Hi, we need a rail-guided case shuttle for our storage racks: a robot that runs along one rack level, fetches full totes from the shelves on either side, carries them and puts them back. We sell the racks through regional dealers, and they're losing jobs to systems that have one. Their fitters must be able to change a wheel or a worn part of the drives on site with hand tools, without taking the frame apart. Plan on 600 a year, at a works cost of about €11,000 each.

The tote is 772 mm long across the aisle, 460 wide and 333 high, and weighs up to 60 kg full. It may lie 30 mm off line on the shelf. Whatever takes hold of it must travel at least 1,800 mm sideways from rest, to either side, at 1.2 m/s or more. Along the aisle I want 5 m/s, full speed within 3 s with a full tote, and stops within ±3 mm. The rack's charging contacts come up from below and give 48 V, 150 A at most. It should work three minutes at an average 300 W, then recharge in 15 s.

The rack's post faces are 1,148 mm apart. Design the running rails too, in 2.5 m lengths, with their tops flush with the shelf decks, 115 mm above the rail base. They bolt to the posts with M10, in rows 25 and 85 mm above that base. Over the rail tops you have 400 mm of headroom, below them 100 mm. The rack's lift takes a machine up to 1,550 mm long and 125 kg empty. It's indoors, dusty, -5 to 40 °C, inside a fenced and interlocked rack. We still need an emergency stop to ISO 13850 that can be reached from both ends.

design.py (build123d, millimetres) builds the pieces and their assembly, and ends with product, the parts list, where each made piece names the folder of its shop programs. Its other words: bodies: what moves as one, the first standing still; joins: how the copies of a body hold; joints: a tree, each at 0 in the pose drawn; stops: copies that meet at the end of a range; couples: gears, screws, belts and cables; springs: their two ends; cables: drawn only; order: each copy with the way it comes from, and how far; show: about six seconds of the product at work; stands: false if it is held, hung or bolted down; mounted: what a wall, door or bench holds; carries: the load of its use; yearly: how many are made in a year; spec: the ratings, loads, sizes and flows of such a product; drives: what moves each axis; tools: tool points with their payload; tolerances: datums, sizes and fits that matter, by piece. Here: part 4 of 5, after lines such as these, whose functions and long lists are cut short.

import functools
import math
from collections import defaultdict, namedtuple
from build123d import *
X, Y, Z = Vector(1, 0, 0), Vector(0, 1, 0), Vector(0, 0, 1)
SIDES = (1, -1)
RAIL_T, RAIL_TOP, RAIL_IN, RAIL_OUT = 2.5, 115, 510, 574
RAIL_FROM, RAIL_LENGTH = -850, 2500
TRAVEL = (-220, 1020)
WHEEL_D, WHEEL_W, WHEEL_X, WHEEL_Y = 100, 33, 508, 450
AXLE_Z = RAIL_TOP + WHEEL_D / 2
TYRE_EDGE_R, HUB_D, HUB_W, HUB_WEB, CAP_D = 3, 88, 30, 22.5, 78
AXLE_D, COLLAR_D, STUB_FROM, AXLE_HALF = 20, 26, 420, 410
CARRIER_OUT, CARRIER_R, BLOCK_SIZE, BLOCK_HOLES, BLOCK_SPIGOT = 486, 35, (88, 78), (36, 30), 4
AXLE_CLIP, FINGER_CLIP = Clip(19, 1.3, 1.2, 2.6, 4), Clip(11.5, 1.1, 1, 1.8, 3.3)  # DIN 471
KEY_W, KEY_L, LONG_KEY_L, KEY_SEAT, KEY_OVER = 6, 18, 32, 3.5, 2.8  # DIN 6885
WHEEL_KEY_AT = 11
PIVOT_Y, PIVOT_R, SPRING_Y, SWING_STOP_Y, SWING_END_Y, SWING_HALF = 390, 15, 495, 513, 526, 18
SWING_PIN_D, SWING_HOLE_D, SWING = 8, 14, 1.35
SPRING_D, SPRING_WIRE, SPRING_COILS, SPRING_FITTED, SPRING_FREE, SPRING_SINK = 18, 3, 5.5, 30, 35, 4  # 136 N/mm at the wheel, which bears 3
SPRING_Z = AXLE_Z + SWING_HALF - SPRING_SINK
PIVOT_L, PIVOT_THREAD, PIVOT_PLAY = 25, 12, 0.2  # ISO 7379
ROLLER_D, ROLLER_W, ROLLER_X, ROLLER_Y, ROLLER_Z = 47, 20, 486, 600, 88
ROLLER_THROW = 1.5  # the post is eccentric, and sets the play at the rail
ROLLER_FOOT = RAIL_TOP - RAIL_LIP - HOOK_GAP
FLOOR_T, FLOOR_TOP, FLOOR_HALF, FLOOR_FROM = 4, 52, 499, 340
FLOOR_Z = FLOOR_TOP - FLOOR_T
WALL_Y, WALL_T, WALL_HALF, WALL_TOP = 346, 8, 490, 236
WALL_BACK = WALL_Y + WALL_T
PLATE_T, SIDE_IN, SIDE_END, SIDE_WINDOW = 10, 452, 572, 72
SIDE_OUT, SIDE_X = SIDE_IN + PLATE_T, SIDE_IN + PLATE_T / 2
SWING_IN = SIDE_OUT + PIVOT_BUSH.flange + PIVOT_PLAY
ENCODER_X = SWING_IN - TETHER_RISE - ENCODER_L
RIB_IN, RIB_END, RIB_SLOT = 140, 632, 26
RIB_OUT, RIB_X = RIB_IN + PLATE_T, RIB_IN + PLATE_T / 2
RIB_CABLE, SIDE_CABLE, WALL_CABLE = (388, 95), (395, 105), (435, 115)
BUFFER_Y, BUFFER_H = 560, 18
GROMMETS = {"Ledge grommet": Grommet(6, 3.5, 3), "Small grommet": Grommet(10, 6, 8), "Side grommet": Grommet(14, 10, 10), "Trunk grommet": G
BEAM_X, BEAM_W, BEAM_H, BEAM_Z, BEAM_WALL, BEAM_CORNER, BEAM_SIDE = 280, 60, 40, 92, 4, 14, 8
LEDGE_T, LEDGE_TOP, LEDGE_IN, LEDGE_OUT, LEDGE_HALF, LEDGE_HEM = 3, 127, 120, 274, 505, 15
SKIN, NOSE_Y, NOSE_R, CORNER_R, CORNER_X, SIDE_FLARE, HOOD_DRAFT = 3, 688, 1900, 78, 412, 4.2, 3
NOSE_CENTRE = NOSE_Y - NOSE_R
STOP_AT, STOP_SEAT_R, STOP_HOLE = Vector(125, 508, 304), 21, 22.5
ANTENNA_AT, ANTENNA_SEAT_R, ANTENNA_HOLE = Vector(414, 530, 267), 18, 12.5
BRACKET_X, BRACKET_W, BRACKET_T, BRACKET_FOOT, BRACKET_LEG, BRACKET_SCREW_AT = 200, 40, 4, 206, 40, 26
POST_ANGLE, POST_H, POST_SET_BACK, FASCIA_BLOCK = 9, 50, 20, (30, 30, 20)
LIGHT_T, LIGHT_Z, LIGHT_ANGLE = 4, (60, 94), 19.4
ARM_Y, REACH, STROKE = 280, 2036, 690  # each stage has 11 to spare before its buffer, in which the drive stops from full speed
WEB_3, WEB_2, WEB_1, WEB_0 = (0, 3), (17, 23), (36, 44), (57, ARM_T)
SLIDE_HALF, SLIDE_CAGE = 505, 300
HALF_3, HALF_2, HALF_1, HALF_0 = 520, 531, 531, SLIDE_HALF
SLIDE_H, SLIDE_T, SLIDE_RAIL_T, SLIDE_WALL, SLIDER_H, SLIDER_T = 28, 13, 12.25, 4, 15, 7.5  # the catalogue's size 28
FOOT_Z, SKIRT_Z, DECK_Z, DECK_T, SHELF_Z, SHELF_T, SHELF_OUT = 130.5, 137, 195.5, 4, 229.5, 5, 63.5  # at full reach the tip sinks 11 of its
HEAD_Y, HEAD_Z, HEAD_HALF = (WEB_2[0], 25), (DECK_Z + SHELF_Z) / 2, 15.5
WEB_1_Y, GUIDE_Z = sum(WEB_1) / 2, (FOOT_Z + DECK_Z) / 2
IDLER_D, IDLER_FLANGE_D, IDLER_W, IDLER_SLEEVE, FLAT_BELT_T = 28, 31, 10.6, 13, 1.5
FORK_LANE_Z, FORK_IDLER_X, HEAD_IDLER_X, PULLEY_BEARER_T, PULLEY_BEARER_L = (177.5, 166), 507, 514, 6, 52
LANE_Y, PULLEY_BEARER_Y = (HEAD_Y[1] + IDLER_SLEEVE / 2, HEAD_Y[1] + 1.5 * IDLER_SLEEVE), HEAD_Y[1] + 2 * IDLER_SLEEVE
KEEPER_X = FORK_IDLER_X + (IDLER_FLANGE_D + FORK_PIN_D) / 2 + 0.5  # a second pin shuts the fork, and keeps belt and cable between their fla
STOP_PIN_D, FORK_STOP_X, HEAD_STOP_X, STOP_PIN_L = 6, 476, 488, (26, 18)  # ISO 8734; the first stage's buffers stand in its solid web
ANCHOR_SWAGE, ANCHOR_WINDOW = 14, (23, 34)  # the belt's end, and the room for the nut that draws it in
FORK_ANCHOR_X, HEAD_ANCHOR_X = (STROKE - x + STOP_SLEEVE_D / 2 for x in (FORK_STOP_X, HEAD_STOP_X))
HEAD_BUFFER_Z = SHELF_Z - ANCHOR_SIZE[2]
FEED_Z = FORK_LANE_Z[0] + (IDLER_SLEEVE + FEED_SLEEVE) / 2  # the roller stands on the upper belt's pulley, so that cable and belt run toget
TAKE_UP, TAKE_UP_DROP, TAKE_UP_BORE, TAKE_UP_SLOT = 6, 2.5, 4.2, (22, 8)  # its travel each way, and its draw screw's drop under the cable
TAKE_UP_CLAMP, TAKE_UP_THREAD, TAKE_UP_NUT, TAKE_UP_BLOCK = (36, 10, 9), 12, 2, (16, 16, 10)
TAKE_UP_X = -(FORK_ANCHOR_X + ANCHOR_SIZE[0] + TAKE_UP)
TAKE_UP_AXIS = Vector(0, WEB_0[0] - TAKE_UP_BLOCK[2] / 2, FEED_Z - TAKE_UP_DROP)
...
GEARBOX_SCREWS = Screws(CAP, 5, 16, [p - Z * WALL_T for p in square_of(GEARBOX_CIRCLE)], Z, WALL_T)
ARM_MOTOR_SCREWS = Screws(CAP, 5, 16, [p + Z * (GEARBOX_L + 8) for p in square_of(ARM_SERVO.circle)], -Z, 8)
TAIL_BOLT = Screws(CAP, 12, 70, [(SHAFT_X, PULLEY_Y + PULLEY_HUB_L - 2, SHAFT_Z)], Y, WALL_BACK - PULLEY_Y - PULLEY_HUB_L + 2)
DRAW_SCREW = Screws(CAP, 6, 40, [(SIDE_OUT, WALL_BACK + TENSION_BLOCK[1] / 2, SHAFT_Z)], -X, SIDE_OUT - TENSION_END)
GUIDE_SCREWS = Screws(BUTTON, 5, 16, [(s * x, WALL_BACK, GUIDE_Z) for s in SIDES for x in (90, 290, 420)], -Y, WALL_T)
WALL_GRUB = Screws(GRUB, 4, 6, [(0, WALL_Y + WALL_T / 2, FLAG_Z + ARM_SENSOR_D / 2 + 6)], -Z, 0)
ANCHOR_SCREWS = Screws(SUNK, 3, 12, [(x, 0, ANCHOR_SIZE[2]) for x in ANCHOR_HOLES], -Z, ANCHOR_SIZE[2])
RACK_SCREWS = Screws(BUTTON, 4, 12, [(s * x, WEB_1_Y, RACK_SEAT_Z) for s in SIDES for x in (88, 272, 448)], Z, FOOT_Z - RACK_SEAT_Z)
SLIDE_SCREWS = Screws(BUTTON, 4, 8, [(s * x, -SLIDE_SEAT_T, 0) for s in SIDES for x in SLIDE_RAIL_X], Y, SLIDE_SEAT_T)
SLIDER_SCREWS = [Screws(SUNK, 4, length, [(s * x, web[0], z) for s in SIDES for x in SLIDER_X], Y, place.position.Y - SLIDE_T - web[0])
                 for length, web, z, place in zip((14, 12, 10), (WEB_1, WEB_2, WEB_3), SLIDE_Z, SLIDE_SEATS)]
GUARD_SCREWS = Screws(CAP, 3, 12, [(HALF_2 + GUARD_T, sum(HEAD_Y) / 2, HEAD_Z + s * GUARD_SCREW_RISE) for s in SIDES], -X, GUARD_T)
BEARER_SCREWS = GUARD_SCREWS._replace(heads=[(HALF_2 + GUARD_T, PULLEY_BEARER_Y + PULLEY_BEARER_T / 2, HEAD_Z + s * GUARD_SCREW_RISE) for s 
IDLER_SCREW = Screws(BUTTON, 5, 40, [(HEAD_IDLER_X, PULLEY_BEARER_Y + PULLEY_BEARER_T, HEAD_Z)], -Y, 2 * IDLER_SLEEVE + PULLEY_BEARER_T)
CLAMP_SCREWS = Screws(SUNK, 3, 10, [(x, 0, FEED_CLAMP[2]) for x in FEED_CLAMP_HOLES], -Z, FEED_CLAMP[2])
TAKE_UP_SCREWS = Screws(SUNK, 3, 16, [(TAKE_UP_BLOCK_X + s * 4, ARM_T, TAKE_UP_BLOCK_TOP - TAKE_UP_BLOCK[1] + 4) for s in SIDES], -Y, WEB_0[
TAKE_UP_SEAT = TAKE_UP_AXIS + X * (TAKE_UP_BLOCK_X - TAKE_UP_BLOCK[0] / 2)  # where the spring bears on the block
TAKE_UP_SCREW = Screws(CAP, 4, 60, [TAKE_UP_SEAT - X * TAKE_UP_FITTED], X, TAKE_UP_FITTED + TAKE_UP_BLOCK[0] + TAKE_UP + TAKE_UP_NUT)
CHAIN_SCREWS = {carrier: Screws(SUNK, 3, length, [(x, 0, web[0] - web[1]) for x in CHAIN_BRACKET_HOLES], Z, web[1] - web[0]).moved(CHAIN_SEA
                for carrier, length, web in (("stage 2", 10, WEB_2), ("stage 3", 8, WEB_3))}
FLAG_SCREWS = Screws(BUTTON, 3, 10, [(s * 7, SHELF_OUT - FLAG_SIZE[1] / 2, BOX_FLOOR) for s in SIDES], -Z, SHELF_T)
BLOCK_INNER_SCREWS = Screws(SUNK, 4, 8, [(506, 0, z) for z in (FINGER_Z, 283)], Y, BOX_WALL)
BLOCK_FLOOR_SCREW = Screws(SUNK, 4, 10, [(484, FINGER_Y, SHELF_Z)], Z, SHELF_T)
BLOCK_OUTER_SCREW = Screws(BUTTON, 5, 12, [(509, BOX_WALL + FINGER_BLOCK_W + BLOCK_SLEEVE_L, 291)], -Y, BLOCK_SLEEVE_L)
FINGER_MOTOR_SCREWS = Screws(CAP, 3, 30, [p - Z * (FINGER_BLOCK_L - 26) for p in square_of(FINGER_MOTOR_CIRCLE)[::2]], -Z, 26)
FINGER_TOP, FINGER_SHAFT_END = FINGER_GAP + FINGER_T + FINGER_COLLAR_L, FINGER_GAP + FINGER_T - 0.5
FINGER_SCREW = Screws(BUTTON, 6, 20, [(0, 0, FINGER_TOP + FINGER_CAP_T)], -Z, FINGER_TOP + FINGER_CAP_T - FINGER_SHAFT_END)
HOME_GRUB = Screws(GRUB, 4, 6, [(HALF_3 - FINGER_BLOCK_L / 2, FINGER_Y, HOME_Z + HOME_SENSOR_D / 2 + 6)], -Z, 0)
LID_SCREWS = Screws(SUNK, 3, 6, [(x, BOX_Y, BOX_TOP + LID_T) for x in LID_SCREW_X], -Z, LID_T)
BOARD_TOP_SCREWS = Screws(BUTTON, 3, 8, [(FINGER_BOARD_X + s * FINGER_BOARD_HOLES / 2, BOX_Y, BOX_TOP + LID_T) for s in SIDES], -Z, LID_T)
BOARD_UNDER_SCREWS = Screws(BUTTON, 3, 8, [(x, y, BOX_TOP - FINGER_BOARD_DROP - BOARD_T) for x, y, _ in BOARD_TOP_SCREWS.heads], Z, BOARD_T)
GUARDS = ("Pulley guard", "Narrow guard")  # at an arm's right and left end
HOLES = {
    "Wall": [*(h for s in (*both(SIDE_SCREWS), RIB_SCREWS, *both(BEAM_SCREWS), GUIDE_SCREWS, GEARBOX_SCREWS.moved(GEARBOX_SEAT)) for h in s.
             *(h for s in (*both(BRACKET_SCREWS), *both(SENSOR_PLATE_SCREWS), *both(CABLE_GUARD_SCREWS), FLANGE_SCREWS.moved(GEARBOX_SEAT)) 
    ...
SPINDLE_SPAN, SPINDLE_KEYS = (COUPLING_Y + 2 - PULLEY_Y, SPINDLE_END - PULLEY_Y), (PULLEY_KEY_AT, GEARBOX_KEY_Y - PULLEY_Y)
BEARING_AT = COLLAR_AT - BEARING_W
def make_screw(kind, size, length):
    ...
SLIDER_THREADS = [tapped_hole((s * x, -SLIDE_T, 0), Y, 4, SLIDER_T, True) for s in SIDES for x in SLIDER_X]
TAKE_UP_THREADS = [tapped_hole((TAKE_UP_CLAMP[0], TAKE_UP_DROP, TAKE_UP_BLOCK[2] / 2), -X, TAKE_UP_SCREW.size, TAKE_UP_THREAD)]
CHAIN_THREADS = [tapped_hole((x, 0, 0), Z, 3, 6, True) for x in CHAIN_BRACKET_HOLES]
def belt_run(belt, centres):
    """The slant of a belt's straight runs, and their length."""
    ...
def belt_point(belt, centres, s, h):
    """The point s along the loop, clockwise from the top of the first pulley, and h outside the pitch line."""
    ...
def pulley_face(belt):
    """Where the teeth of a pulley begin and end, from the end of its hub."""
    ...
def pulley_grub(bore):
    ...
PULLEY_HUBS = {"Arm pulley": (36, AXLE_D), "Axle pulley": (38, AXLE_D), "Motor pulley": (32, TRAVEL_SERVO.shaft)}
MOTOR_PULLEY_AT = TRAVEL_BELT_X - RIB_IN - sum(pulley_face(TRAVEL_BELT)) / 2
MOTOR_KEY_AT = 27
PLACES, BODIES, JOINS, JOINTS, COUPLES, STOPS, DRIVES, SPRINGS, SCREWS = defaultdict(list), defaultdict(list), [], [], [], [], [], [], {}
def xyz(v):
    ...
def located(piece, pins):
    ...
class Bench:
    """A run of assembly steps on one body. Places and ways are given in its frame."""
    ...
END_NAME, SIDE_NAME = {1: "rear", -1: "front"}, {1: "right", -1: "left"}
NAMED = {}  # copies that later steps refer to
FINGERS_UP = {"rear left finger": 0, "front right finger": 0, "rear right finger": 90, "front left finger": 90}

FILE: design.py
def end_body(end):
    """Wall, plates, floor and band of one end, with what is fitted to them on the bench."""
    bench = Bench("chassis", END[end])
    wall = NAMED["wall", end] = bench.put("Wall", Location() if end == 1 else Pos(0, WALL_Y + WALL_BACK, 0) * END[-1])
    side_pins = {s: bench.pins(wall, [(s * x, z) for x, z in SIDE_PINS], WALL_Y, Y) for s in SIDES}
    rib_pins = bench.pins(wall, [(end * x, z) for x, z in RIB_PINS], WALL_Y, Y)
    for s in SIDES:
        NAMED["beam pins", s * end, end] = bench.pins(wall, [(s * x, z) for x, z in BEAM_PINS], WALL_BACK, -Y)
        for name, (x, z) in (("Trunk grommet", (BEAM_X, BEAM_Z)), ("Small grommet", WALL_CABLE)):
            bench.grommet(name, wall, (s * x, WALL_BACK, z), -Y)
    bench.grommet("Trunk grommet", wall, (-WALL_FEED[0], WALL_BACK, FEED_Z), -Y)
    bench.put("Arm home sensor", seat(ARM_HOME, -Y), Y, 40)
    bench.screw(WALL_GRUB)
    if end == 1:
        arm_drive(bench.on(frame=GEARBOX_SEAT))
    for s in SIDES:
        plate = NAMED["side plate", s * end, end] = bench.put("Side plate", Pos((s - 1) * SIDE_X, 0, 0), Y, 280)
        located(plate, side_pins[s])
        bench.grommet("Side grommet", plate, (s * SIDE_OUT, *SIDE_CABLE), -s * X)
    located(bench.put("Rib plate", Pos((end - 1) * RIB_X, 0, 0), Y, 300), rib_pins)
    bench.screw(*both(SIDE_SCREWS), RIB_SCREWS.mirrored(end))
    tray = bench.put(f"{END_NAME[end].title()} floor", way=-Z)
    if end == SHOE.end:
        bench.grommet("Trunk grommet", tray, (SHOE.x, SHOE.y, FLOOR_Z), Z)
    bench.screw(FLOOR_WALL_SCREWS, *both(FLOOR_SIDE_SCREWS), FLOOR_RIB_SCREWS.mirrored(end))
    light = bench.aside()
    band = light.put("Light band")
    light.put("Light strip", Pos(0, NOSE_CENTRE, 0) * Rot(0, 0, -LIGHT_ANGLE / 2), -Y, 140, (band, "glue"))
    bench.fit(f"{END_NAME[end]} light", light, Y, 160)
    bench.screw(*both(BAND_SCREWS))
    for s in SIDES:
        bench.put("Hood bracket", Pos((s - 1) * BRACKET_X, 0, 0), Z, 80)
        bench.put("Hood buffer", Pos(s * SIDE_X, BUFFER_Y, WALL_TOP), Z, 20)
        roller, hook = f"{END_NAME[end]} {SIDE_NAME[s * end]} roller", bench.aside(frame=Location() if s == 1 else Pos(0, 2 * ROLLER_Y, 0) * END[-1])
        hook.put("Roller block")
        hook.unit([("Roller stud", None), ("Guide roller", roller)], Pos(ROLLER_X, ROLLER_Y, ROLLER_FOOT), Z, 20)
        hook.screw(ROLLER_SCREW)
        bench.fit(roller, hook, s * X, 60)
        bench.joint(roller, "hinge", "chassis", (s * ROLLER_X, ROLLER_Y, ROLLER_Z + ROLLER_W / 2), Z)
    bench.screw(*both(BRACKET_SCREWS), *both(ROLLER_BLOCK_SCREWS))
    bench.step([bench.copy("Fascia post", place) for place in POST_SEATS], Z, 20)
    bench.put("Sensor plate", way=X)
    bench.put("Lane sensor plate", way=-X)
    bench.screw(*both(SENSOR_PLATE_SCREWS))
    bench.step([bench.copy("Slot sensor", Pos(s * SLOT_SENSOR_AT.X, SLOT_SENSOR_AT.Y, SLOT_SENSOR_AT.Z) * Rot(0, 90 - 90 * s, 0)) for s in SIDES], Y, 40)
    bench.put("Lane sensor", Pos(LANE_SENSOR_AT) * Rot(0, 180, 0), Y, 40)
    bench.step([bench.copy("Cable guard", over) for over in (Location(), CABLE_GUARD_OVER)], -Y, 70)
    bench.screw(*both(SLOT_SENSOR_SCREWS), LANE_SENSOR_SCREWS, *both(CABLE_GUARD_SCREWS))
    return bench


def arm_drive(bench):
    _, output, pinion = bench.step([bench.copy("Gearbox"), bench.copy("Gearbox output", Rot(0, 0, 90), "cross shaft"), bench.copy("Gearbox input", body="arm rotor")], Z, 20)
    bench.screw(GEARBOX_SCREWS)
    motor = bench.unit([("Arm motor", None), ("Arm motor rotor", "arm rotor")], seat(Z * GEARBOX_L, -Z, -X), Z, 40)
    bench.screw(ARM_MOTOR_SCREWS)
    JOINS.append([motor[1], pinion, "clamp"])
    bench.joint("cross shaft", "hinge", "chassis", (0, 0, 0), Z)
    bench.joint("arm rotor", "hinge", "chassis", (0, 0, GEARBOX_L), Z)
    COUPLES.append({"follows": "arm rotor", "drive": "cross shaft", "ratio": 20, "between": [pinion, output], "unit": True})
    # Both arms, at the first stage. A 60 kg tote asks 530 N, slides and pulleys 40, and 1 m/s2 another 230; the drive limits the peak for the belts' sake.
    DRIVES.append({"joint": "rear stage 1", "by": motor, "rated": 860, "peak": 1700, "speed": 440, "brake": True})


def key_place(at, d=AXLE_D):
    return seat((d / 2 - KEY_SEAT, 0, at), X, Z)


def keyed_pulley(bench, name, key_at, way, d=AXLE_D, key="Long key"):
    """Key, pulley and set screw on a shaft; the bench's frame is the pulley's."""
    bench.put(key, key_place(key_at, d), X, 20)
    copy = bench.put(name, way=way, travel=460 if name == "Axle pulley" else 110)
    bench.screw(pulley_grub(d))
    return copy


def tail_pulley(bench, end):
    """The idler of an arm's drive belt, with the block that draws it tight."""
    tail = f"{END_NAME[end]} tail pulley"
    bench.put("Tension block", Pos(0, (end - 1) * (WALL_BACK + TENSION_BLOCK[1] / 2), 0), end * Y, 40)
    _, wheel = bench.unit([("Tail pulley sleeve", None), ("Tail pulley", tail)], seat((SHAFT_X, end * PULLEY_Y, SHAFT_Z), end * Y, Z), -end * Y, 60)
    bench.screw(TAIL_BOLT.mirrored(1, end), DRAW_SCREW.mirrored(1, end))
    bench.joint(tail, "hinge", "chassis", (SHAFT_X, end * (ARM_Y + WEB_1_Y), SHAFT_Z), Y)
    return wheel


def bay(bench):
    """Joins the two end bodies by the beams and the cross shaft, and fits the arms' drive belts."""
    bench.fit("rear body", end_body(1))
    hubs = {end: seat((-SHAFT_X, end * PULLEY_Y, SHAFT_Z), end * Y, Z) for end in SIDES}
    rear, front = bench.aside("cross shaft", hubs[1]), bench.aside("cross shaft", hubs[-1])
    spindle = rear.put("Spindle")
    pulleys = {1: keyed_pulley(rear, "Arm pulley", PULLEY_KEY_AT, -Z)}
    rear.put("Long key", key_place(SPINDLE_KEYS[1]), X, 20)
    clamp = rear.put("Shaft coupling", Pos(0, 0, COUPLING_Y - PULLEY_Y), -Z, 40, (spindle, "clamp"))
    bench.fit("spindle", rear, -Y, 70)
    front.put("Cross shaft", join=(clamp, "clamp"))
    pulleys[-1] = keyed_pulley(front, "Arm pulley", PULLEY_KEY_AT, Z)
    bench.fit("cross shaft", front, -Y, 40)
    beams = dict(zip(SIDES, bench.step([bench.copy("Bay beam", Pos(s * BEAM_X, 0, 0)) for s in SIDES], -Y, 40)))
    bench.grommet("Small grommet", beams[-1], BEAM_CABLE + Vector(-BEAM_X, 0, GROMMETS["Small grommet"].length), -Z)
    bench.screw(*both(BEAM_SCREWS))
    bench.step([bench.copy("Belt pad", END[end] * Pos((s - 1) * BEAM_X, 0, 0)) for s in SIDES for end in SIDES], Z, 20)
    bench.screw(*[PAD_SCREWS.mirrored(s, end) for s in SIDES for end in SIDES])
    bench.put("Load sensor", Pos(-BEAM_X, 0, 0) * LOAD_SENSOR_SEAT, Z, 20)
    bench.screw(BAY_SENSOR_SCREWS.moved(Pos(-BEAM_X, 0, 0) * LOAD_SENSOR_SEAT))
    tails = {1: tail_pulley(bench, 1)}
    bench.fit("front body", end_body(-1), -Y, 80)
    bench.screw(*[s.mirrored(1, -1) for s in both(BEAM_SCREWS)])
    bearing = bench.on(frame=seat((-SHAFT_X, -WALL_BACK, SHAFT_Z), -Y, X))
    bearing.unit([("Flange bearing", None), ("Flange bearing ring", "cross shaft")], Location(), Z, 40)
    bearing.on("cross shaft").screw(FLANGE_GRUB)
    bearing.screw(FLANGE_SCREWS)
    tails[-1] = tail_pulley(bench, -1)
    for end in SIDES:
        for s in SIDES:
            located(beams[s], NAMED["beam pins", s, end])
        # The open belt is led round the beams and pulleys of the closed frame, pinned, and drawn tight; it is changed the same way
        NAMED["belt", end] = bench.put("Arm belt", seat((-SHAFT_X, end * (ARM_Y + WEB_1_Y), SHAFT_Z), -Y, X), in_place="threaded")
        COUPLES.append({"follows": f"{END_NAME[end]} tail pulley", "drive": "cross shaft", "between": [tails[end], pulleys[end]], "belt": NAMED["belt", end]})
        NAMED["pulley", end] = pulleys[end]


def ledges(bench):
    for end in SIDES:
        side = bench.on(frame=END[end])
        side.step([side.copy("Bearer", Pos((s - 1) * BEAM_X, 0, 0)) for s in SIDES], Z, 20)
        ledge = side.aside()
        NAMED["ledge", end] = ledge.put("Ledge")
        ledge.put("Side guide", way=-Y, travel=30)
        ledge.screw(FENCE_SCREWS)
        ledge.step([ledge.copy("Overhang sensor", place) for place in OVERHANG_SEATS], -Y, 160)
        ledge.screw(*[BAY_SENSOR_SCREWS.moved(place) for place in OVERHANG_SEATS])
        for s in SIDES:
            ledge.grommet("Ledge grommet", NAMED["ledge", end], (s * LEDGE_CABLE.X, LEDGE_CABLE.Y, LEDGE_CABLE.Z), Z)
        side.fit(f"{END_NAME[end]} ledge", ledge, Z, 200)
        side.screw(*both(LEDGE_SCREWS))

def anchored(bench, piece, carrier):
    """A stage or the guide, with the anchors of the doubling belts and what holds the fingers' feed."""
    stage = bench.put(piece)
    anchors = [bench.put("Belt anchor", place, heading(place, Z), 20) for place in ANCHOR_SEATS[carrier]]
    bench.screw(*[ANCHOR_SCREWS.moved(place) for place in ANCHOR_SEATS[carrier]])
    if carrier == "stage 2":
        place = CLAMP_SEATS[carrier]
        bench.grommet("Small grommet", stage, CLAMP_EXITS[carrier], heading(place, -Z))
        bench.put("Feed clamp", place, heading(place, Z), 20)
        bench.screw(CLAMP_SCREWS.moved(place))
    if carrier in CHAIN_SEATS:
        bench.put("Chain bracket", CHAIN_SEATS[carrier], -X, 160)
        bench.screw(CHAIN_SCREWS[carrier])
    return stage, anchors


def take_up(bench, name, anchor):
    """The sprung clamp of the flat cable, on the guide. It floats between its block and the anchor of the upper belt."""
    abutment = bench.put("Take-up block", way=-Y, travel=20)
    bench.screw(TAKE_UP_SCREWS)
    clamp = bench.on(name).put("Take-up clamp", CLAMP_SEATS["guide"], -Y, 20)
    lock = bench.on(name).put("Take-up nut", seat(TAKE_UP_AXIS + X * (TAKE_UP_X - TAKE_UP_CLAMP[0]), -X, Z), -Y, 20)  # locks the screw that sets the spring
    spring = bench.put("Take-up spring", seat(TAKE_UP_SEAT, -X), -Y, 20)
    bench.on(name).screw(TAKE_UP_SCREW)
    bench.joint(name, "slide", "chassis", TAKE_UP_AXIS + X * TAKE_UP_BLOCK_X, X, range=[-TAKE_UP, TAKE_UP], holds_by="load")
    STOPS.extend({"joint": name, "at": s * TAKE_UP, "between": pair} for s, pair in zip(SIDES, ([clamp, anchor], [lock, abutment])))
    SPRINGS.append({"copy": spring, "from": ["chassis", xyz(point(bench.frame, TAKE_UP_SEAT))], "to": [name, xyz(point(bench.frame, TAKE_UP_SCREW.heads[0]))]})


def buffer_sleeve(bench, buffer, at, way):
    """Pushes a sleeve over the end of a buffer pin that points that way, down to the face at that point."""
    return bench.put("Buffer sleeve", seat(at, way), way, 20, (buffer, "press"))


def fork(bench, stage, title, side, k):
    """The buffer, the wheels, their pin and the keeper at one end of the first stage."""
    s = SIDES[k]
    buffer = bench.put("Fork buffer", seat((s * FORK_STOP_X, WEB_1_Y - STOP_PIN_L[0] / 2, FORK_LANE_Z[k]), Y), -Y, 30, (stage, "press"))
    sleeves = [buffer_sleeve(bench, buffer, (s * FORK_STOP_X, y, FORK_LANE_Z[k]), way) for y, way in zip(WEB_1, (-Y, Y))]
    for (piece, (z, _)), wheel in zip(FORK_WHEELS[k].items(), (f"{title} {side} fork pulley", f"{title} cable roller")):
        bench.unit([(f"{piece} sleeve", None), (piece, wheel)], Pos(s * FORK_IDLER_X, WEB_1_Y, z), s * X, 50)
        bench.joint(wheel, "hinge", bench.body, (s * FORK_IDLER_X, WEB_1_Y, z), Z)
    for x in (FORK_IDLER_X, KEEPER_X):  # belt and cable are laid round their wheels before the keeper goes in
        bench.put("Fork pin", seat((s * x, WEB_1_Y, DECK_Z), -Z), Z, 50, (stage, "press"))
    return sleeves


def finger_drive(bench, name, level):
    """Block, bushes, shaft and gearmotor of one finger; the bench's frame is the block's. The blade of an arm's other finger is turned over."""
    housing = bench.put("Finger block")
    axis = bench.on(frame=FINGER_SEAT)
    bench.put("Home sensor", seat((HALF_3 + FINGER_GAP - SIGHT_GAP, FINGER_Y, HOME_Z), X), X, 40)
    bench.screw(HOME_GRUB)
    stop = bench.put("Finger pin", seat((HALF_3 + FINGER_PIN_L / 2, FINGER_Y, FINGER_Z - FINGER_PIN_DROP), X, Y), X, 30, (housing, "press"))
    axis.put("Finger bush", Location(), Z, 20, (housing, "press"))
    axis.put("Finger bush", seat(Z * (FINGER_POCKET_L - FINGER_BLOCK_L), -Z), -Z, 40, (housing, "press"))
    turned_to = Rot(0, 0, 90 * level)
    blade = axis.on(name, turned_to)
    shaft = blade.put("Finger shaft", way=Z, travel=70)
    blade.put("Finger shim", Pos(0, 0, FINGER_SHIM_AT), -Z, 20)
    blade.put("Finger circlip", Pos(0, 0, FINGER_GROOVE_AT + FINGER_CLIP.width - FINGER_CLIP.t), -Z, 20, (shaft, "snap"))
    motor = axis.step([axis.copy("Finger motor", Pos(0, 0, -FINGER_BLOCK_L)), blade.copy("Finger motor shaft", Pos(0, 0, -FINGER_BLOCK_L))], -Z, 30)
    axis.screw(FINGER_MOTOR_SCREWS)
    NAMED[name] = blade.put("Finger", Location() if level else Pos(0, 0, 2 * FINGER_GAP + FINGER_T) * Rot(180, 0, 0), Z, 30)
    blade.put("Finger collar", Pos(0, 0, FINGER_GAP + FINGER_T), Z, 20)
    blade.put("Finger cap", Pos(0, 0, FINGER_TOP), Z, 10)
    blade.screw(FINGER_SCREW)
    DRIVES.append({"joint": name, "by": motor, "rated": 1, "peak": 2, "speed": 360})
    return stop


def arm(end):
    """One arm, built on the bench from its guide inward."""
    title = END_NAME[end]
    one, two, three = (f"{title} stage {k}" for k in (1, 2, 3))
    bench = Bench("chassis", END[end] * Pos(0, ARM_Y, 0))
    NAMED["guide", end], fixed_anchors = anchored(bench, "Arm guide", "guide")
    take_up(bench, f"{title} take-up", fixed_anchors[0])

    first = bench.aside(one)
    stage_1, _ = anchored(first, "First stage", "stage 1")
    fork_buffers = [fork(first, stage_1, title, SIDE_NAME[s * end], k) for k, s in enumerate(SIDES)]
    rack = first.put("Rack", way=-Z, travel=20)
    first.screw(RACK_SCREWS)

    second = bench.aside(two)
    stage_2, moving_anchors = anchored(second, "Second stage", "stage 2")
    buffer = second.put("Web buffer", seat((HEAD_STOP_X, HEAD_Y[0], HEAD_BUFFER_Z), Y), Y, 30, (stage_2, "press"))
    head_buffers = [buffer_sleeve(second, buffer, (HEAD_STOP_X, HEAD_Y[1], HEAD_BUFFER_Z), Y)]

    third = bench.aside(three)
    stage_3, tip_anchors = anchored(third, "Third stage", "stage 3")
    third.grommet("Small grommet", stage_3, GROMMET_AT, Z, path=[Z * -11, Y * 60])
    third.put("Home flag", way=Y, travel=20)
    third.screw(FLAG_SCREWS)
    for s, over in zip(SIDES, (Location(), BOX_ROUND)):
        name, drive = f"{title} {SIDE_NAME[s * end]} finger", third.aside(frame=over)
        stop, swing = finger_drive(drive, name, s == 1), [0, 90 + FINGER_LEAN] if s == 1 else [-90, FINGER_LEAN]
        third.fit(name, drive, s * X, 150)
        third.put("Short sleeve", seat(BLOCK_OUTER_SCREW.mirrored(s).heads[0], -Y), Y, 20)
        third.screw(BLOCK_INNER_SCREWS.mirrored(s), BLOCK_FLOOR_SCREW.mirrored(s), BLOCK_OUTER_SCREW.mirrored(s))
        bench.joint(name, "hinge", three, (s * (HALF_3 - 14), FINGER_Y, FINGER_Z), -X, range=swing)
        STOPS.extend({"joint": name, "at": at, "between": [NAMED[name], stop]} for at in swing)
    board = third.aside()
    board.put("Lid")
    board.step([board.copy("Board spacer", Pos(Vector(p) + Z * BOARD_T)) for p in BOARD_UNDER_SCREWS.heads], -Z, 10)
    board.screw(BOARD_TOP_SCREWS)
    board.put("Finger board", FINGER_BOARD_SEAT, -Z, 20)
    board.screw(BOARD_UNDER_SCREWS)
    third.fit(f"{title} finger board", board, Z, 60)
    third.screw(LID_SCREWS)

    for on, stage, place, screws, way in zip(("chassis", one, two), (first, second, third), SLIDE_SEATS, SLIDER_SCREWS, (-Y, -Y, Z)):
        bench.on(on).unit([("Slide rail", None), ("Slider", stage.body)], place, -Y, 40)
        bench.on(on).screw(SLIDE_SCREWS.moved(place))
        bench.fit(stage.body, stage, way, 110)
        bench.on(stage.body).screw(screws)
        bench.joint(stage.body, "slide", on, place.position + Y * (SLIDER_T / 2 - SLIDE_T), X * end, range=[-STROKE, STROKE], after=FINGERS_UP)

    for k, (s, (inner, outer)) in enumerate(zip(SIDES, fork_buffers)):
        side = SIDE_NAME[s * end]
        head, wheel = bench.on(two, HEAD_OVER if k else Location()), f"{title} {side} head pulley"
        head.put("Sleeve", seat((HEAD_IDLER_X, LANE_Y[1 - k] - IDLER_SLEEVE / 2, HEAD_Z), Y), X, 40)
        head.unit([("Belt pulley sleeve", None), ("Belt pulley", wheel)], seat((HEAD_IDLER_X, LANE_Y[k], HEAD_Z), Y), X, 40)
        cheek = head.aside()
        bearer = cheek.put("Pulley bearer")
        if k:
            face = Vector(HEAD_STOP_X, PULLEY_BEARER_Y, 2 * HEAD_Z - HEAD_BUFFER_Z)
            buffer = cheek.put("Web buffer", seat(face + Y * PULLEY_BEARER_T, -Y), -Y, 30, (bearer, "press"))
            head_buffers.append(buffer_sleeve(cheek, buffer, face, -Y))
        head.fit(f"{title} {side} bearer", cheek, path=[Y * (STOP_PIN_L[1] - PULLEY_BEARER_T + 1), X * 70])
        head.screw(IDLER_SCREW)
        head.put(GUARDS[k], way=X, travel=20)
        head.screw(GUARD_SCREWS, BEARER_SCREWS)
        head.joint(wheel, "hinge", two, (HEAD_IDLER_X, LANE_Y[k], HEAD_Z), Y)
        STOPS.extend([{"joint": one, "at": -s * end * STROKE, "between": [outer, fixed_anchors[k]]},
                      {"joint": two, "at": s * end * STROKE, "between": [moving_anchors[k], inner]},
                      {"joint": three, "at": s * end * STROKE, "between": [tip_anchors[k], head_buffers[k]]}])

    # The pulley moves the rack by the belt's outer teeth
    per_degree = ARM_BELT.wheels[0] * ARM_BELT.pitch / 360
    if end == 1:
        COUPLES.insert(0, {"follows": "cross shaft", "drive": one, "ratio": 1 / per_degree, "between": [NAMED["pulley", end], rack], "belt": NAMED["belt", end]})
    else:
        COUPLES.append({"follows": one, "drive": "cross shaft", "ratio": per_degree, "between": [rack, NAMED["pulley", end]], "belt": NAMED["belt", end]})
    COUPLES.extend({"follows": name, "drive": on, "cable": True, "ratio": 1} for name, on in ((two, one), (three, two)))
    return bench


def electrics(bench):
    for name, unit in UNITS.items():
        tray = bench.on(frame=END[unit.end] * unit_place(unit))
        tray.put("Contactor" if name.endswith("contactor") else name, way=Z, travel=230)
        tray.screw(unit_screws(unit))
    bench.on(frame=SHOE_SEAT).put("Charging shoe", way=Z, travel=20)
    bench.on(frame=SHOE_SEAT).screw(unit_screws(SHOE))
    front = bench.on(frame=END[-1])
    front.step([front.copy("Controller post", Pos(p)) for p in CONTROLLER_POSTS], Z, 20)
    front.put("Controller board", Pos(*CONTROLLER_AT, FLOOR_TOP + CONTROLLER_RISE), Z, 220)
    front.screw(CONTROLLER_SCREWS)
    front.put("Code reader", READER_SEAT, X, 50)
    front.screw(READER_SCREWS.moved(READER_SEAT))


def travel_drive(bench):
    """Axle, belt and motor in the front body."""
    axle_at, motor_at = Vector(TRAVEL_BELT_X, -WHEEL_Y, AXLE_Z), Vector(TRAVEL_BELT_X, -MOTOR_Y, MOTOR_Z)
    loop = seat(axle_at, X, (motor_at - axle_at).normalized())
    tooth = lambda s: point(loop, belt_point(TRAVEL_BELT, TRAVEL_CENTRES, s * TRAVEL_BELT.pitch, 0))
    middle = sum(pulley_face(TRAVEL_BELT)) / 2
    key_way = (tooth(0) - axle_at).normalized()
    group = bench.aside("drive axle")
    axle = group.put("Drive axle", seat((0, -WHEEL_Y, AXLE_Z), X, key_way))
    big = keyed_pulley(group.on(frame=seat(axle_at + X * middle, -X, key_way)), "Axle pulley", TRAVEL_BELT_X + middle - DRIVE_KEY_X, -Z)
    bearing = seat((RIB_IN, -WHEEL_Y, AXLE_Z), -X, Y)
    group.unit([("Flange bearing", "chassis"), ("Flange bearing ring", None)], bearing, -X, 600)
    group.on(frame=bearing).screw(FLANGE_GRUB)
    for s in SIDES:
        NAMED["coupling", s] = group.put("Axle coupling", seat((s * COUPLING_X, -WHEEL_Y, AXLE_Z), X, Y), s * X, 40, (axle, "clamp"))
    bench.fit("drive axle", group, Z, 200)
    bench.screw(FLANGE_SCREWS.moved(bearing))

    face = Vector(RIB_IN, -MOTOR_Y, MOTOR_Z)
    rotor_seat = seat(face, X, (tooth(math.ceil(belt_run(TRAVEL_BELT, TRAVEL_CENTRES)[1] / TRAVEL_BELT.pitch)) - motor_at).normalized())
    group = bench.aside("travel rotor")
    motor = group.step([group.copy("Travel motor", seat(face, X, Y), "chassis"), group.copy("Travel motor rotor", rotor_seat)])
    small = keyed_pulley(group.on(frame=rotor_seat * Pos(0, 0, MOTOR_PULLEY_AT)), "Motor pulley", MOTOR_KEY_AT - MOTOR_PULLEY_AT, Z, TRAVEL_SERVO.shaft, "Key")
    bench.fit("travel motor", group, path=[X * -50, Z * 220])
    screws = MOTOR_SCREWS.mirrored(1, -1)
    bench.step([bench.copy("Motor washer", seat(p, -X)) for p in screws.heads], X, 10)
    bench.screw(screws)
    corners = [p + screws.way * (screws.grip + 8) for p in screws.heads]  # the motor's flats keep the nuts from turning
    bench.step([bench.copy("Motor nut", seat(p, -X, X.cross(p - face))) for p in corners], -X, TRAVEL_SERVO.length + 20)
    belt = bench.put("Travel belt", loop, in_place="wound")  # it is passed through the gap at a slackened coupling and walked onto its pulleys
    bench.joint("drive axle", "hinge", "chassis", (0, -WHEEL_Y, AXLE_Z), -X)
    bench.joint("travel rotor", "hinge", "chassis", face, -X)
    COUPLES.append({"follows": "travel rotor", "drive": "drive axle", "ratio": TRAVEL_BELT.wheels[0] / TRAVEL_BELT.wheels[1], "between": [small, big], "belt": belt})
    # At the tyres; 3000 rpm give 5.2 m/s. The driven axle bears 530 N empty and 820 N loaded, and grips with 0.5 of that, less than the motor's peak.
    # So every start and stop is a ramp of 2 m/s2, which asks 0.45 at any load, and the drive eases off if the distance encoder shows slip. The brake alone gives 240 N.
    DRIVES.insert(0, {"joint": "travel", "by": motor, "rated": 185, "peak": 555, "speed": 5000, "brake": True})


def wheel(bench, side, end):
    """One wheel with its stub axle and bearing: in a block at the front, on a sprung arm at the rear."""
    title = f"{END_NAME[end]} {SIDE_NAME[side]}"
    carrier, turning = (f"{title} swing arm", f"{title} wheel") if end == 1 else ("chassis", "drive axle")
    corner, plate = END[end] * (Location() if side == end else OVER), NAMED["side plate", side, end]
    group = bench.aside(carrier, corner)
    housing = group.put("Swing arm" if end == 1 else "Axle block")
    axis = group.on(turning, WHEEL)
    outer, inner = axis.unit([("Wheel bearing", carrier), ("Wheel bearing ring", None)], Pos(0, 0, BEARING_AT), Z, 30)
    group.put("Retainer", way=X, travel=10)
    group.screw(RETAINER_SCREWS)
    stub = axis.put("Stub axle", way=Z, travel=80, join=(inner, "press"))
    JOINS.append([outer, housing, "press"])
    axis.put("Circlip", Pos(0, 0, BEARING_AT - AXLE_CLIP.t), -Z, 60, (stub, "snap"))
    if end == 1:
        for x, way in ((CARRIER_OUT, X), (SWING_IN, -X)):
            group.put("Pivot bush", seat((x, PIVOT_Y, AXLE_Z), way), way, 20, (housing, "press"))
        if side == 1:
            *_, hub = group.unit([("Encoder", None), ("Encoder tether", None), ("Encoder hub", turning)], seat((ENCODER_X, WHEEL_Y, AXLE_Z), X, Z), -X, 60)
            JOINS.append([hub, stub, "clamp"])
            group.screw(ENCODER_SCREWS)
        bench.put("Swing pin", seat((side * SIDE_IN, SWING_STOP_Y, AXLE_Z), side * X), side * X, 40, (plate, "press"))
    bench.fit(f"{title} axle", group, side * X, 90)
    if end == 1:
        bench.put("Pivot screw", seat((side * SIDE_OUT, PIVOT_Y, AXLE_Z), side * X), side * X, 50)
        bench.put("Pivot nut", seat((side * SIDE_IN, PIVOT_Y, AXLE_Z), -side * X), -side * X, 20)
        foot = Vector(side * (SWING_IN + CARRIER_OUT) / 2, SPRING_Y, SPRING_Z)
        spring = bench.put("Spring", Pos(foot), Z, 70)
        bench.put("Spring seat", Location() if side == 1 else Pos(0, 2 * SPRING_Y, 0) * END[-1], Z, 50)
        bench.screw(SEAT_SCREWS.mirrored(side))
        bench.joint(carrier, "hinge", "chassis", (foot.X, PIVOT_Y, AXLE_Z), X, range=[-SWING, SWING])
        bench.joint(turning, "hinge", carrier, (foot.X, WHEEL_Y, AXLE_Z), -X)
        SPRINGS.append({"copy": spring, "from": [carrier, xyz(foot)], "to": ["chassis", xyz(foot + Z * SPRING_FITTED)]})
    else:
        bench.screw(BLOCK_SCREWS.mirrored(side, end))
        JOINS.append([stub, NAMED["coupling", side], "clamp"])

    axis = bench.on(turning, corner * WHEEL)
    axis.put("Key", key_place(WHEEL_KEY_AT), X, 20)
    rim = axis.aside()
    hub, tyre = rim.put("Wheel hub"), rim.copy("Tyre")
    rim.step([tyre], in_place="poured")  # it is injected round the blasted and primed hub
    JOINS.append([tyre, hub, "overmould"])
    axis.fit(f"{title} wheel", rim, Z, 40)
    axis.put("Wheel washer", Pos(0, 0, HUB_WEB), Z, 20)
    axis.screw(WHEEL_SCREW)
    axis.put("Hub cap", way=Z, travel=20, join=(hub, "snap"))
    if end == 1 or side == 1:
        COUPLES.append({"follows": turning, "drive": "travel", "between": [tyre, RAILS[side]], "friction": True})


def covers(bench, end):
    group = bench.aside()
    fascia = group.put(f"{END_NAME[end].title()} fascia")
    for place in POST_SEATS:
        group.put("Fascia block", place * Pos(0, 0, POST_H), -Y, 80, (fascia, "glue"))
    group.put("Fascia stiffener", way=-Y, travel=120, join=(fascia, "glue"))
    for place in BUTTON_SEATS if end == -1 else []:
        group.on(frame=place).unit([("Push button", None), ("Push button seal", None)], Location(), Z, 45)
        group.on(frame=place).put("Push button nut", way=-Z, travel=45)
    bench.fit(f"{END_NAME[end]} fascia", group, Y, 120)
    bench.screw(POST_SCREWS, *both(EAR_SCREWS), STIFFENER_SCREWS.mirrored(end))
    if end == UNITS["Isolator"].end:
        bench.put("Isolator handle", seat(ISOLATOR_HANDLE, Y, X), Y, 20)
    group = bench.aside()
    group.put("Hood")
    stop, antenna = group.on(frame=Pos(STOP_AT)), group.on(frame=Pos(ANTENNA_AT))
    stop.unit([("Stop button", None), ("Stop button head", None)], Location(), Z, 40)
    stop.put("Stop button nut", way=-Z, travel=30)
    stop.put("Stop button contacts", way=-Z, travel=30)
    antenna.put("Antenna", way=Z, travel=40)
    antenna.put("Antenna nut", way=-Z, travel=30)
    bench.fit(f"{END_NAME[end]} hood", group, Z, 220)
    bench.screw(*both(HOOD_SCREWS))


def rails(bench):
    """The piece of the rack that the shuttle stands on."""
    copies = {}
    for s in SIDES:
        copies[s] = bench.put("Rail", Location() if s == 1 else Pos(0, 2 * RAIL_FROM + RAIL_LENGTH, 0) * END[-1], Z, 130)
        bolts = RAIL_BOLTS.mirrored(s)
        bench.screw(bolts)
        bench.step([bench.copy("Rail nut", seat(p + bolts.way * RAIL_T, bolts.way, Y)) for p in bolts.heads], bolts.way, 25)
    bench.put("Code tape", way=X, travel=30, join=(copies[-1], "glue"))
    return copies


site, shuttle = Bench("rails"), Bench("chassis")
RAILS = rails(site)
JOINTS.append({"name": "travel", "type": "slide", "on": "rails", "moves": "chassis", "at": [0, 0, RAIL_TOP], "axis": [0, 1, 0], "range": list(TRAVEL), "lifts_off": True})
bay(shuttle)
for end in SIDES:
    shuttle.fit(f"{END_NAME[end]} arm", arm(end), path=[Z * 10, Y * -10 * end, Z * 200])
    located(NAMED["guide", end], shuttle.on(frame=END[end]).pins(NAMED["wall", end], GUIDE_PINS, WALL_BACK, -Y))
    shuttle.screw(GUIDE_SCREWS.mirrored(1, end))
ledges(shuttle)
electrics(shuttle)
travel_drive(shuttle)
for end in SIDES:
    for side in SIDES:
        wheel(shuttle, side, end)
    covers(shuttle.on(frame=END[end]), end)
site.fit("shuttle", shuttle, -Y, NOSE_Y - RAIL_FROM + 20)  # it is run on from the rails' end, as from the rack's lift
site.on("tote").put("Tote", Pos(0, 0, LEDGE_TOP), Z, 200)
site.joint("tote", "slide", "chassis", (0, 0, LEDGE_TOP), X, range=[0, TOTE_SHELF], loose=True, after={"rear right finger": 90})
COUPLES.sort(key=lambda couple: couple["drive"] != "travel")


def copies_of(name, piece):
    return [place * piece for place in PLACES[name]]


def screws_of(name):
    return copies_of(name, make_screw(*SCREWS[name][:3]))


def thread(male, d, start, end, pitch=None):
    return {"male": male, "d": d, "pitch": pitch or PITCH[d], "from": xyz(start), "to": xyz(end)}


def threads(holes):
    return [thread(False, h.thread, h.at, h.at + h.way * h.tapped) for h in holes if h.thread]


def made(name, material, finish):
    entry = {"folder": name.lower().replace(" ", "_").replace("-", "_"), "material": material, "finish": finish}
    return entry | {"threads": threads(HOLES[name])} if threads(HOLES.get(name, [])) else entry


def bought(title, material, finish, grams, **more):
    return {"bought": title, "material": material, "finish": finish, "grams": grams, **more}


PLATE, BAR, EXTRUSION, SHEET = "aluminium 6061-T6", "aluminium 6061-T6", "aluminium 6063-T6", "aluminium 5052-H32"
TEAL, BLACK = "#00879a paint", "black plastic"
MADE = {
    "Rail": ("galvanised steel DX51D", "zinc steel"),
    **dict.fromkeys(("Wall", "Side plate", "Rib plate", "Pulley bearer", *GUARDS), (PLATE, "aluminium")),
    **dict.fromkeys(("Front floor", "Rear floor", "Light band", "Sensor plate", "Lane sensor plate", "Cable guard", "Lid"), (SHEET, "aluminium")),
    **dict.fromkeys(("Bay beam", "Arm guide", "First stage", "Second stage", "Third stage"), (EXTRUSION, "aluminium")),
    **dict.fromkeys(("Bearer", "Tension block", "Wheel hub", "Axle block", "Swing arm", "Spring seat", "Rack", "Roller block", "Finger block", "Take-up block"), (BAR, "aluminium")),
    **dict.fromkeys(("Hood", "Front fascia", "Rear fascia"), ("ABS", TEAL)),
    **dict.fromkeys(("Side guide", "Belt pad"), ("acetal (POM)", BLACK)),
    **dict.fromkeys(("Stub axle", "Drive axle", "Spindle", "Finger collar"), ("steel C45", "blackened steel")),
    **dict.fromkeys(("Hood bracket", "Retainer", "Home flag"), ("mild steel S235", "zinc steel")),
    **dict.fromkeys(("Controller board", "Finger board"), ("FR4", "green plastic")),
    "Ledge": ("stainless steel 304", "stainless steel"), "Cross shaft": ("steel C45", "chrome"), "Fascia block": ("ABS", BLACK), "Fascia stiffener": ("ABS", BLACK),
    **dict.fromkeys(("Spring", "Take-up spring"), ("spring steel", "blackened steel")), "Tyre": ("TPU", "black rubber"), "Hub cap": ("ABS", "#2f9aa6 plastic"),
    "Finger": ("wear steel 450 HB", "blackened steel"), "Finger shaft": ("alloy steel 42CrMo4", "blackened steel"), "Finger cap": ("brass C360", "brass")}

TRAVEL_MOTOR = "servo motor 80 mm, 48 V, 1 kW, 3.2 N m, 3000 rpm, absolute encoder, brake 4 N m for emergency stops"
ARM_MOTOR = "servo motor 60 mm, 48 V, 400 W, 1.27 N m, 3000 rpm, multi-turn absolute encoder, brake 1.3 N m"
GEARBOX = "planetary gearbox 60 mm, 20:1, 44 N m, 70 N m peak, input clamp hub, hollow keyed output 20"
FINGER_MOTOR = "planetary gear motor 32 mm, 24 V, 60 rpm, 1 N m, encoder, suppressed"
WHEEL_BEARING = "double-row angular contact ball bearing 3204-2RS, 20 x 47 x 20.6"
FLANGE_BEARING = "oval flanged ball bearing unit KFL004, shaft 20, bolts 71 apart, set screws"

TAIL_PULLEY = "toothed idler pulley HTD 8M, 22 teeth, 25 mm belt, two ball bearings, bore 12"
BELT_PULLEY = "flanged idler pulley 28 x 10.6 for flat belt, ball bearing, bore 5"
CABLE_ROLLER = "flanged roller 28 x 6 for flat cable, ball bearing, bore 5"
SLIDE = (f"two-way telescopic ball slide, size 28, 28 x 13 x {2 * SLIDE_HALF}, short cage {SLIDE_CAGE}, stroke {2 * SLIDE_HALF - SLIDE_CAGE} each way, "
         "static moment 700 N m, hardened raceways, counterbored rail")
ROLLER = "guide roller 47 x 20, polyurethane on a ball bearing, eccentric M8 post"
ENCODER = "hollow-shaft absolute encoder 58 mm, bore 20 with clamp ring, spring tether, multi-turn, CAN, 24 V"
PUSH_BUTTON = "stainless push button for a 22 mm hole, momentary, 5 A"
STOP_BUTTON = "emergency stop button 22 mm, low 33 mm head, twist release, 2 NC"
ISOLATOR = "two-pole DC isolator switch 60 V 250 A, with terminal covers, extension shaft and padlockable handle"
ANTENNA = "puck antenna 5 GHz, 26 mm, M12 stud"
pulley_threads = lambda name: [thread(False, 5, (0, PULLEY_HUBS[name][1] / 2, PULLEY_HUB_L / 2), (0, PULLEY_HUBS[name][0] / 2, PULLEY_HUB_L / 2))]
BOUGHT = {
    "Travel motor": bought(TRAVEL_MOTOR, "aluminium", "black paint", 3750),
    "Travel motor rotor": bought(TRAVEL_MOTOR, "steel", "steel", 150),
    "Arm motor": bought(ARM_MOTOR, "aluminium", "black paint", 1680),
    "Arm motor rotor": bought(ARM_MOTOR, "steel", "steel", 70),
    "Gearbox": bought(GEARBOX, "steel", "aluminium", 800, threads=threads(GEARBOX_SCREWS.tap() + ARM_MOTOR_SCREWS.tap())),
    "Gearbox output": bought(GEARBOX, "steel", "steel", 310),
    "Gearbox input": bought(GEARBOX, "steel", "steel", 130),
    "Finger motor": bought(FINGER_MOTOR, "steel", "zinc steel", 260, threads=[thread(False, 3, p, p - Z * 6) for p in square_of(FINGER_MOTOR_CIRCLE)]),
    "Finger motor shaft": bought(FINGER_MOTOR, "steel", "steel", 6),
    "Travel belt": bought("timing belt HTD 5M, 25 wide, endless, 525 long, 105 teeth", "rubber", "black rubber", 45, flexible=True),
    "Arm belt": bought("double-sided timing belt HTD 8M, 25 wide, steel cords, 1712 long, 214 teeth, with a joint of 15 pins, 2000 N", "TPU", "black rubber", 340, flexible=True),
    "Arm pulley": bought("timing pulley HTD 8M, 22 teeth, 25 mm belt, bore 20, keyway", "aluminium 6061", "aluminium", 165, threads=pulley_threads("Arm pulley")),
    "Axle pulley": bought("timing pulley HTD 5M, 72 teeth, 25 mm belt, bore 20, keyway", "aluminium 6061", "aluminium", 360, threads=pulley_threads("Axle pulley")),
    "Motor pulley": bought("timing pulley HTD 5M, 24 teeth, 25 mm belt, bore 19, keyway", "aluminium 6061", "aluminium", 70, threads=pulley_threads("Motor pulley")),
    "Tail pulley": bought(TAIL_PULLEY, "aluminium 6061", "aluminium", 150),
    "Tail pulley sleeve": bought(TAIL_PULLEY, "steel", "steel", 137),
    "Belt pulley": bought(BELT_PULLEY, "aluminium 6061", "aluminium", 18),
    "Belt pulley sleeve": bought(BELT_PULLEY, "steel", "steel", 4),
    "Cable roller": bought(CABLE_ROLLER, "aluminium 6061", "aluminium", 10),
    "Cable roller sleeve": bought(CABLE_ROLLER, "steel", "steel", 2.5),
    "Slide rail": bought(SLIDE, "steel", "zinc steel", 1210),
    "Slider": bought(SLIDE, "steel", "zinc steel", 830, threads=threads(SLIDER_THREADS)),
    "Belt anchor": bought("swaged end terminal for flat steel-cord belt 9 x 1.5, with tension nut, 6 mm travel", "steel", "zinc steel", 24),
    "Feed clamp": bought("strain relief for flat cable 5 x 1.2, with sprung wedge", "PA6", BLACK, 1.2),
    "Take-up clamp": bought("cable gripper for flat cable 5 x 1.2, with sprung wedge and M4 draw thread", "aluminium 6061", "aluminium", 7, threads=threads(TAKE_UP_THREADS)),
    "Chain bracket": bought("end bracket for energy chain 10 x 13, bend radius 20", "PA6", BLACK, 2.2, threads=threads(CHAIN_THREADS)),
    "Sleeve": bought("spacer sleeve 5.3 x 8 x 13", "steel", "zinc steel", 2.9),
    "Short sleeve": bought("spacer sleeve 5.3 x 8 x 5", "steel", "zinc steel", 1.1),
    "Fork buffer": bought("hardened dowel pin ISO 8734 6 m6 x 26", "bearing steel 100Cr6", "steel", 5.7),
    "Web buffer": bought("hardened dowel pin ISO 8734 6 m6 x 18", "bearing steel 100Cr6", "steel", 4),
    "Buffer sleeve": bought("polyurethane sleeve 8 x 9 for a 6 mm pin, 95 Shore A", "polyurethane", "#c98a2b plastic", 0.3),
    **{name: bought(f"rubber sleeve grommet {g.hole} x {g.bore} x {g.length}", "rubber", "black rubber", round((g.hole**2 - g.bore**2) * g.length / 1000, 1)) for name, g in GROMMETS.items()},
    "Hood buffer": bought("rubber bumper 14 x 18, M5 stud", "rubber", "black rubber", 5, threads=[thread(True, 5, (0, 0, 0), (0, 0, -10))]),
    "Wheel bearing": bought(WHEEL_BEARING, "bearing steel 100Cr6", "steel", 115),
    "Wheel bearing ring": bought(WHEEL_BEARING, "bearing steel 100Cr6", "steel", 50),
    "Flange bearing": bought(FLANGE_BEARING, "zinc", "zinc steel", 150),
    "Flange bearing ring": bought(FLANGE_BEARING, "bearing steel 100Cr6", "steel", 55, threads=[thread(False, 4, (0, AXLE_D / 2, 21.5), (0, 14, 21.5))]),
    "Finger bush": bought("flanged composite bush 12 x 14 x 12, flange 20", "steel", "zinc steel", 5),
    "Pivot bush": bought("flanged composite bush 16 x 18 x 12, flange 24", "steel", "zinc steel", 6.5),
    "Guide roller": bought(ROLLER, "polyurethane", "black rubber", 80),
    "Roller stud": bought(ROLLER, "steel", "zinc steel", 50, threads=[thread(False, 8, (0, -ROLLER_THROW, 0), (0, -ROLLER_THROW, 16))]),
    "Axle coupling": bought("flexible disc coupling 20 x 20, clamp hubs, 42 x 60, 60 N m", "aluminium 6061", "aluminium", 190),
    "Shaft coupling": bought("rigid clamp coupling 20 x 25, 45 x 50, 100 N m", "aluminium 6061", "aluminium", 175),
    "Key": bought("parallel key DIN6885 A 6 x 6 x 18, steel C45", "steel C45", "steel", 4.7),
    "Long key": bought("parallel key DIN6885 A 6 x 6 x 32, steel C45", "steel C45", "steel", 8.7),
    "Circlip": bought("shaft circlip DIN 471 20 x 1.2, groove 19 x 1.3", "spring steel", "blackened spring steel", 1.3),
    "Finger circlip": bought("shaft circlip DIN 471 12 x 1, groove 11.5 x 1.1", "spring steel", "blackened spring steel", 0.5),
    "Finger shim": bought("shim ring DIN 988 12 x 18 x 0.5", "steel", "steel", 0.6),
    "Pivot screw": bought("shoulder screw 16 x 25, M12, ISO 7379, 12.9, thread lock", "alloy steel 12.9", "black steel", 85, threads=[thread(True, PIVOT_THREAD, (0, 0, -4), (0, 0, -18))]),
    "Wheel washer": bought("large washer ISO 7093 M8, 8.4 x 24 x 2", "steel", "zinc steel", 6.2),
    "Locating pin": bought("slotted spring pin ISO 8752 4 x 16, heavy duty, 11.24 kN", "spring steel", "oiled spring steel", 0.93),
    "Finger pin": bought("slotted spring pin ISO 8752 5 x 24, heavy duty, 17.54 kN", "spring steel", "oiled spring steel", 2.19),
    "Motor washer": {"bought": "ISO7089 M6"}, "Rail nut": {"bought": "ISO4032 M10", "finish": "zinc steel"},
    "Pivot nut": {"bought": "ISO4035 M12", "finish": "zinc steel"}, "Motor nut": {"bought": "ISO7040 M6", "finish": "zinc steel"}, "Take-up nut": {"bought": "ISO4035 M4", "finish": "zinc steel"},
    "Swing pin": {"bought": "ISO2338 8x30"}, "Fork pin": bought("hardened dowel pin ISO 8734 5 m6 x 40", "bearing steel 100Cr6", "steel", 6.1),
    "Fascia post": bought("brass hexagon pillar M4, 50 high, with stud", "brass", "brass", 17,
                          threads=[thread(True, 4, (0, 0, 0), (0, 0, -6)), thread(False, 4, Z * POST_H, Z * (POST_H - 12))]),
    "Controller post": bought("brass hexagon pillar M3, 12 high, with stud", "brass", "brass", 2.7,
                              threads=[thread(True, 3, (0, 0, 0), (0, 0, -6)), thread(False, 3, Z * CONTROLLER_RISE, Z * (CONTROLLER_RISE - 9))]),
    "Board spacer": bought("brass hexagon pillar M3, 16 high, tapped through", "brass", "brass", 2.7, threads=[thread(False, 3, (0, 0, 0), Z * FINGER_BOARD_DROP)]),
    "Encoder": bought(ENCODER, "aluminium", "grey paint", 210),
    "Encoder tether": bought(ENCODER, "stainless spring steel 301", "stainless steel", 3, flexible=True),
    "Encoder hub": bought(ENCODER, "stainless steel 304", "stainless steel", 90),
    "Slot sensor": bought("photoelectric sensor 24 V, PNP, background suppression, 2 m", "ABS", BLACK, 45),
    "Lane sensor": bought("laser distance sensor 24 V, PNP, 4 m", "ABS", "dark grey plastic", 35),
    "Overhang sensor": bought("flat through-beam photoelectric sensor 24 V, PNP, sender or receiver", "ABS", BLACK, 5),
    "Home sensor": bought("inductive proximity sensor 6.5 x 30, 24 V, NPN, flush, 2 mm", "stainless steel 304", "stainless steel", 5),
    "Arm home sensor": bought("inductive proximity sensor 8 x 30, 24 V, PNP, normally open, flush, 2 mm", "stainless steel 304", "stainless steel", 8),
    "Load sensor": bought("flat diffuse photoelectric sensor 24 V, PNP", "ABS", BLACK, 5),
    "Code reader": bought("bar code positioning sensor 24 V 3 W, 50 to 170 mm, 10 m/s, CAN", "ABS", "dark grey plastic", 70),
    "Code tape": bought("bar code position tape, 12 high, self-adhesive", "PET", "white plastic", 12),
    "Light strip": bought("LED light strip 24 V 8 W with diffuser, self-adhesive", "silicone", "#9fe6ee plastic", 85),
    "Push button": bought(PUSH_BUTTON, "stainless steel 304", "stainless steel", 34, threads=[thread(True, 22, (0, 0, 0), (0, 0, -16), 1)]),
    "Push button seal": bought(PUSH_BUTTON, "silicone", "black rubber", 0.1),
    "Push button nut": bought(PUSH_BUTTON, "nickel brass", "nickel", 5, threads=[thread(False, 22, Z * (-SKIN - 0.06), Z * (-SKIN - 3.06), 1)]),
    "Stop button": bought(STOP_BUTTON, "PA6", BLACK, 14, threads=[thread(True, 22, (0, 0, 0), (0, 0, -13), 1.5)]),
    "Stop button head": bought(STOP_BUTTON, "PA6", "#c0281e plastic", 9),
    "Stop button nut": bought(STOP_BUTTON, "PA6", "grey plastic", 4, threads=[thread(False, 22, Z * -SKIN, Z * (-SKIN - 6), 1.5)]),
    "Stop button contacts": bought(STOP_BUTTON, "PA6", "grey plastic", 28),
    "Antenna": bought(ANTENNA, "ABS", "#c9d2d2 plastic", 25, threads=[thread(True, 12, (0, 0, 0), (0, 0, -16), 1)]),
    "Antenna nut": bought(ANTENNA, "nickel brass", "nickel", 4, threads=[thread(False, 12, Z * -SKIN, Z * (-SKIN - 4), 1)]),
    "Travel drive": bought("servo drive 48 V, 30 A, 75 A peak, CAN, ramped stop, safe torque off, brake output", "aluminium", "black paint", 650),
    "Arm drive": bought("servo drive 48 V, 12 A, 30 A peak, CAN, ramped stop, safe torque off, brake output", "aluminium", "black paint", 380),
    "Converter": bought("DC converter 18 to 60 V in, 24 V 10 A out, with battery charger and on-off latch", "aluminium", "aluminium", 520),
    "Bus converter": bought("two-way DC converter 22 to 50 V in, 48 V 2.5 kW out, soft start, standby input", "aluminium", "aluminium", 1100),
    "Safety relay": bought("two-channel safety relay 24 V, PL e, force-guided contacts 6 A, 2 instant and 3 delayed by 3 s", "PA6", "yellow plastic", 260),
    "Isolator": bought(ISOLATOR, "PA6", "grey plastic", 620),
    "Isolator handle": bought(ISOLATOR, "PA6", "red plastic", 10),
    "Radio": bought("Wi-Fi client 5 GHz, 24 V 5 W, CAN gateway, two antenna sockets", "aluminium", "grey paint", 220),
    "Capacitor bank": bought("supercapacitor module 48 V 83 F, 26 Wh, with balancing", "aluminium", "blue plastic", 8200),
    "Backup battery": bought("LiFePO4 battery 24 V 6 Ah, with protection, thermistor and 20 A fuse", "ABS", BLACK, 1500),
    "Contactor": bought("DC contactor 48 V 150 A, 24 V coil with suppressor, mirror contact, terminal covers", "PA6", BLACK, 300),
    "Fuse holder": bought("covered fuse holder with class T fuse 160 V 200 A, breaks 20 kA", "PA6", "red plastic", 220),
    "Terminal block": bought("power distribution block, two-pole, 160 A, with bolt-down fuses 58 V of 60 A and 30 A", "PA6", "grey plastic", 230),
    "Control fuses": bought("two-way fuse box with blade fuses 58 V 15 A", "PA6", BLACK, 50),
    "Signal box": bought("CAN input and output module 24 V, 8 PNP inputs, 2 coil outputs", "PA6", "grey plastic", 110),
    "Charging shoe": bought("charging contact shoe, two-pole, 48 V 150 A", "PA6", BLACK, 420),
    "Tote": bought("ribbed storage tote 772 x 460 x 333", "PP", "#1f6db2 plastic", 4600, prop=True)}


def cable(d, finish, frame, *points):
    """A cable through (body, point, direction) in that frame."""
    return {"d": d, "finish": finish, "through": [[body, xyz(point(frame, at)), xyz(heading(frame, way))] for body, at, way in points]}


def doubling_belts(end):
    """Each runs from the stage before, round a pulley at one end of a stage, to the stage after; flat, 9 wide, with steel cords."""
    one, two, three = (f"{END_NAME[end]} stage {k}" for k in (1, 2, 3))
    r, belts = (IDLER_D + FLAT_BELT_T) / 2, []
    for k, s in enumerate(SIDES):
        for before, carrier, after, centre, off, x in (("chassis", one, two, Vector(s * FORK_IDLER_X, WEB_1_Y, FORK_LANE_Z[k]), Y, FORK_ANCHOR_X),
                                                       (one, two, three, Vector(s * HEAD_IDLER_X, LANE_Y[k], HEAD_Z), -Z, HEAD_ANCHOR_X)):
            anchor = Vector(-s * (x + ANCHOR_SWAGE), centre.Y, centre.Z)
            belts.append(cable(FLAT_BELT_T, "black rubber", END[end] * Pos(0, ARM_Y, 0), (before, anchor + off * r, s * X), (carrier, centre + off * r, s * X),
                               (carrier, centre + X * s * r, -off), (carrier, centre - off * r, -s * X), (after, anchor - off * r, -s * X)))
    return belts


def lead(d, finish, *corners, body="chassis", start=None, frame=Location()):
    """A cable along straight runs between corners, which it rounds; start: the body of its first end, if that is another."""
    corners = [Vector(c) for c in corners]
    runs = [b - a for a, b in zip(corners, corners[1:])]
    ways = [run.normalized() for run in runs]
    points = [(start or body, corners[0], ways[0])]
    for k in range(1, len(runs)):
        room = min(runs[j].length * (0.98 if j in (0, len(runs) - 1) else 0.49) for j in (k - 1, k))
        back = min(room, 5 * d * math.tan(math.radians(ways[k - 1].get_angle(ways[k])) / 2))
        points += [(body, corners[k] - ways[k - 1] * back, ways[k - 1]), (body, corners[k] + ways[k] * back, ways[k])]
    return cable(d, finish, frame, *points, (body, corners[-1], ways[-1]))


def terminal(name, s, across=0):
    """A socket or post on top of an electric unit, at its one or other end."""
    unit = UNITS[name]
    post = name in ("Main contactor", "Charge contactor", "Isolator", "Fuse holder", "Backup battery")
    return point(END[unit.end] * unit_place(unit), (s * (unit.length / 4 if post else unit.length / 2 - 12), across, unit.height + (10 if post else 6)))


def plug(name):
    return point(END[-1], Vector(*CONTROLLER_AT, FLOOR_TOP + CONTROLLER_RISE + BOARD_T) + Vector(CONTROLLER_PLUGS[name]))


def at_z(p, z):
    return Vector(p.X, p.Y, z)


def arch(d, finish, one, other, z, *over):
    """A cable that rises from one terminal to z, and comes down on the other."""
    return lead(d, finish, one, at_z(one, z), *[(x, y, z) for x, y in over], at_z(other, z), other)


RED, BLUE, GREY, ORANGE, YELLOW = "red rubber", "blue rubber", "grey rubber", "orange rubber", "yellow rubber"
TRUNK_Y, TRUNK_Z, FEED_PLUG_Y = RIB_CABLE[0], SIDE_CABLE[1], WALL_BACK + 12


def through_beam(s, dx, dz):
    """A cable's place in the right or left beam, from the rear to the front."""
    return [(s * BEAM_X + dx, end * TRUNK_Y, BEAM_Z + dz) for end in SIDES]
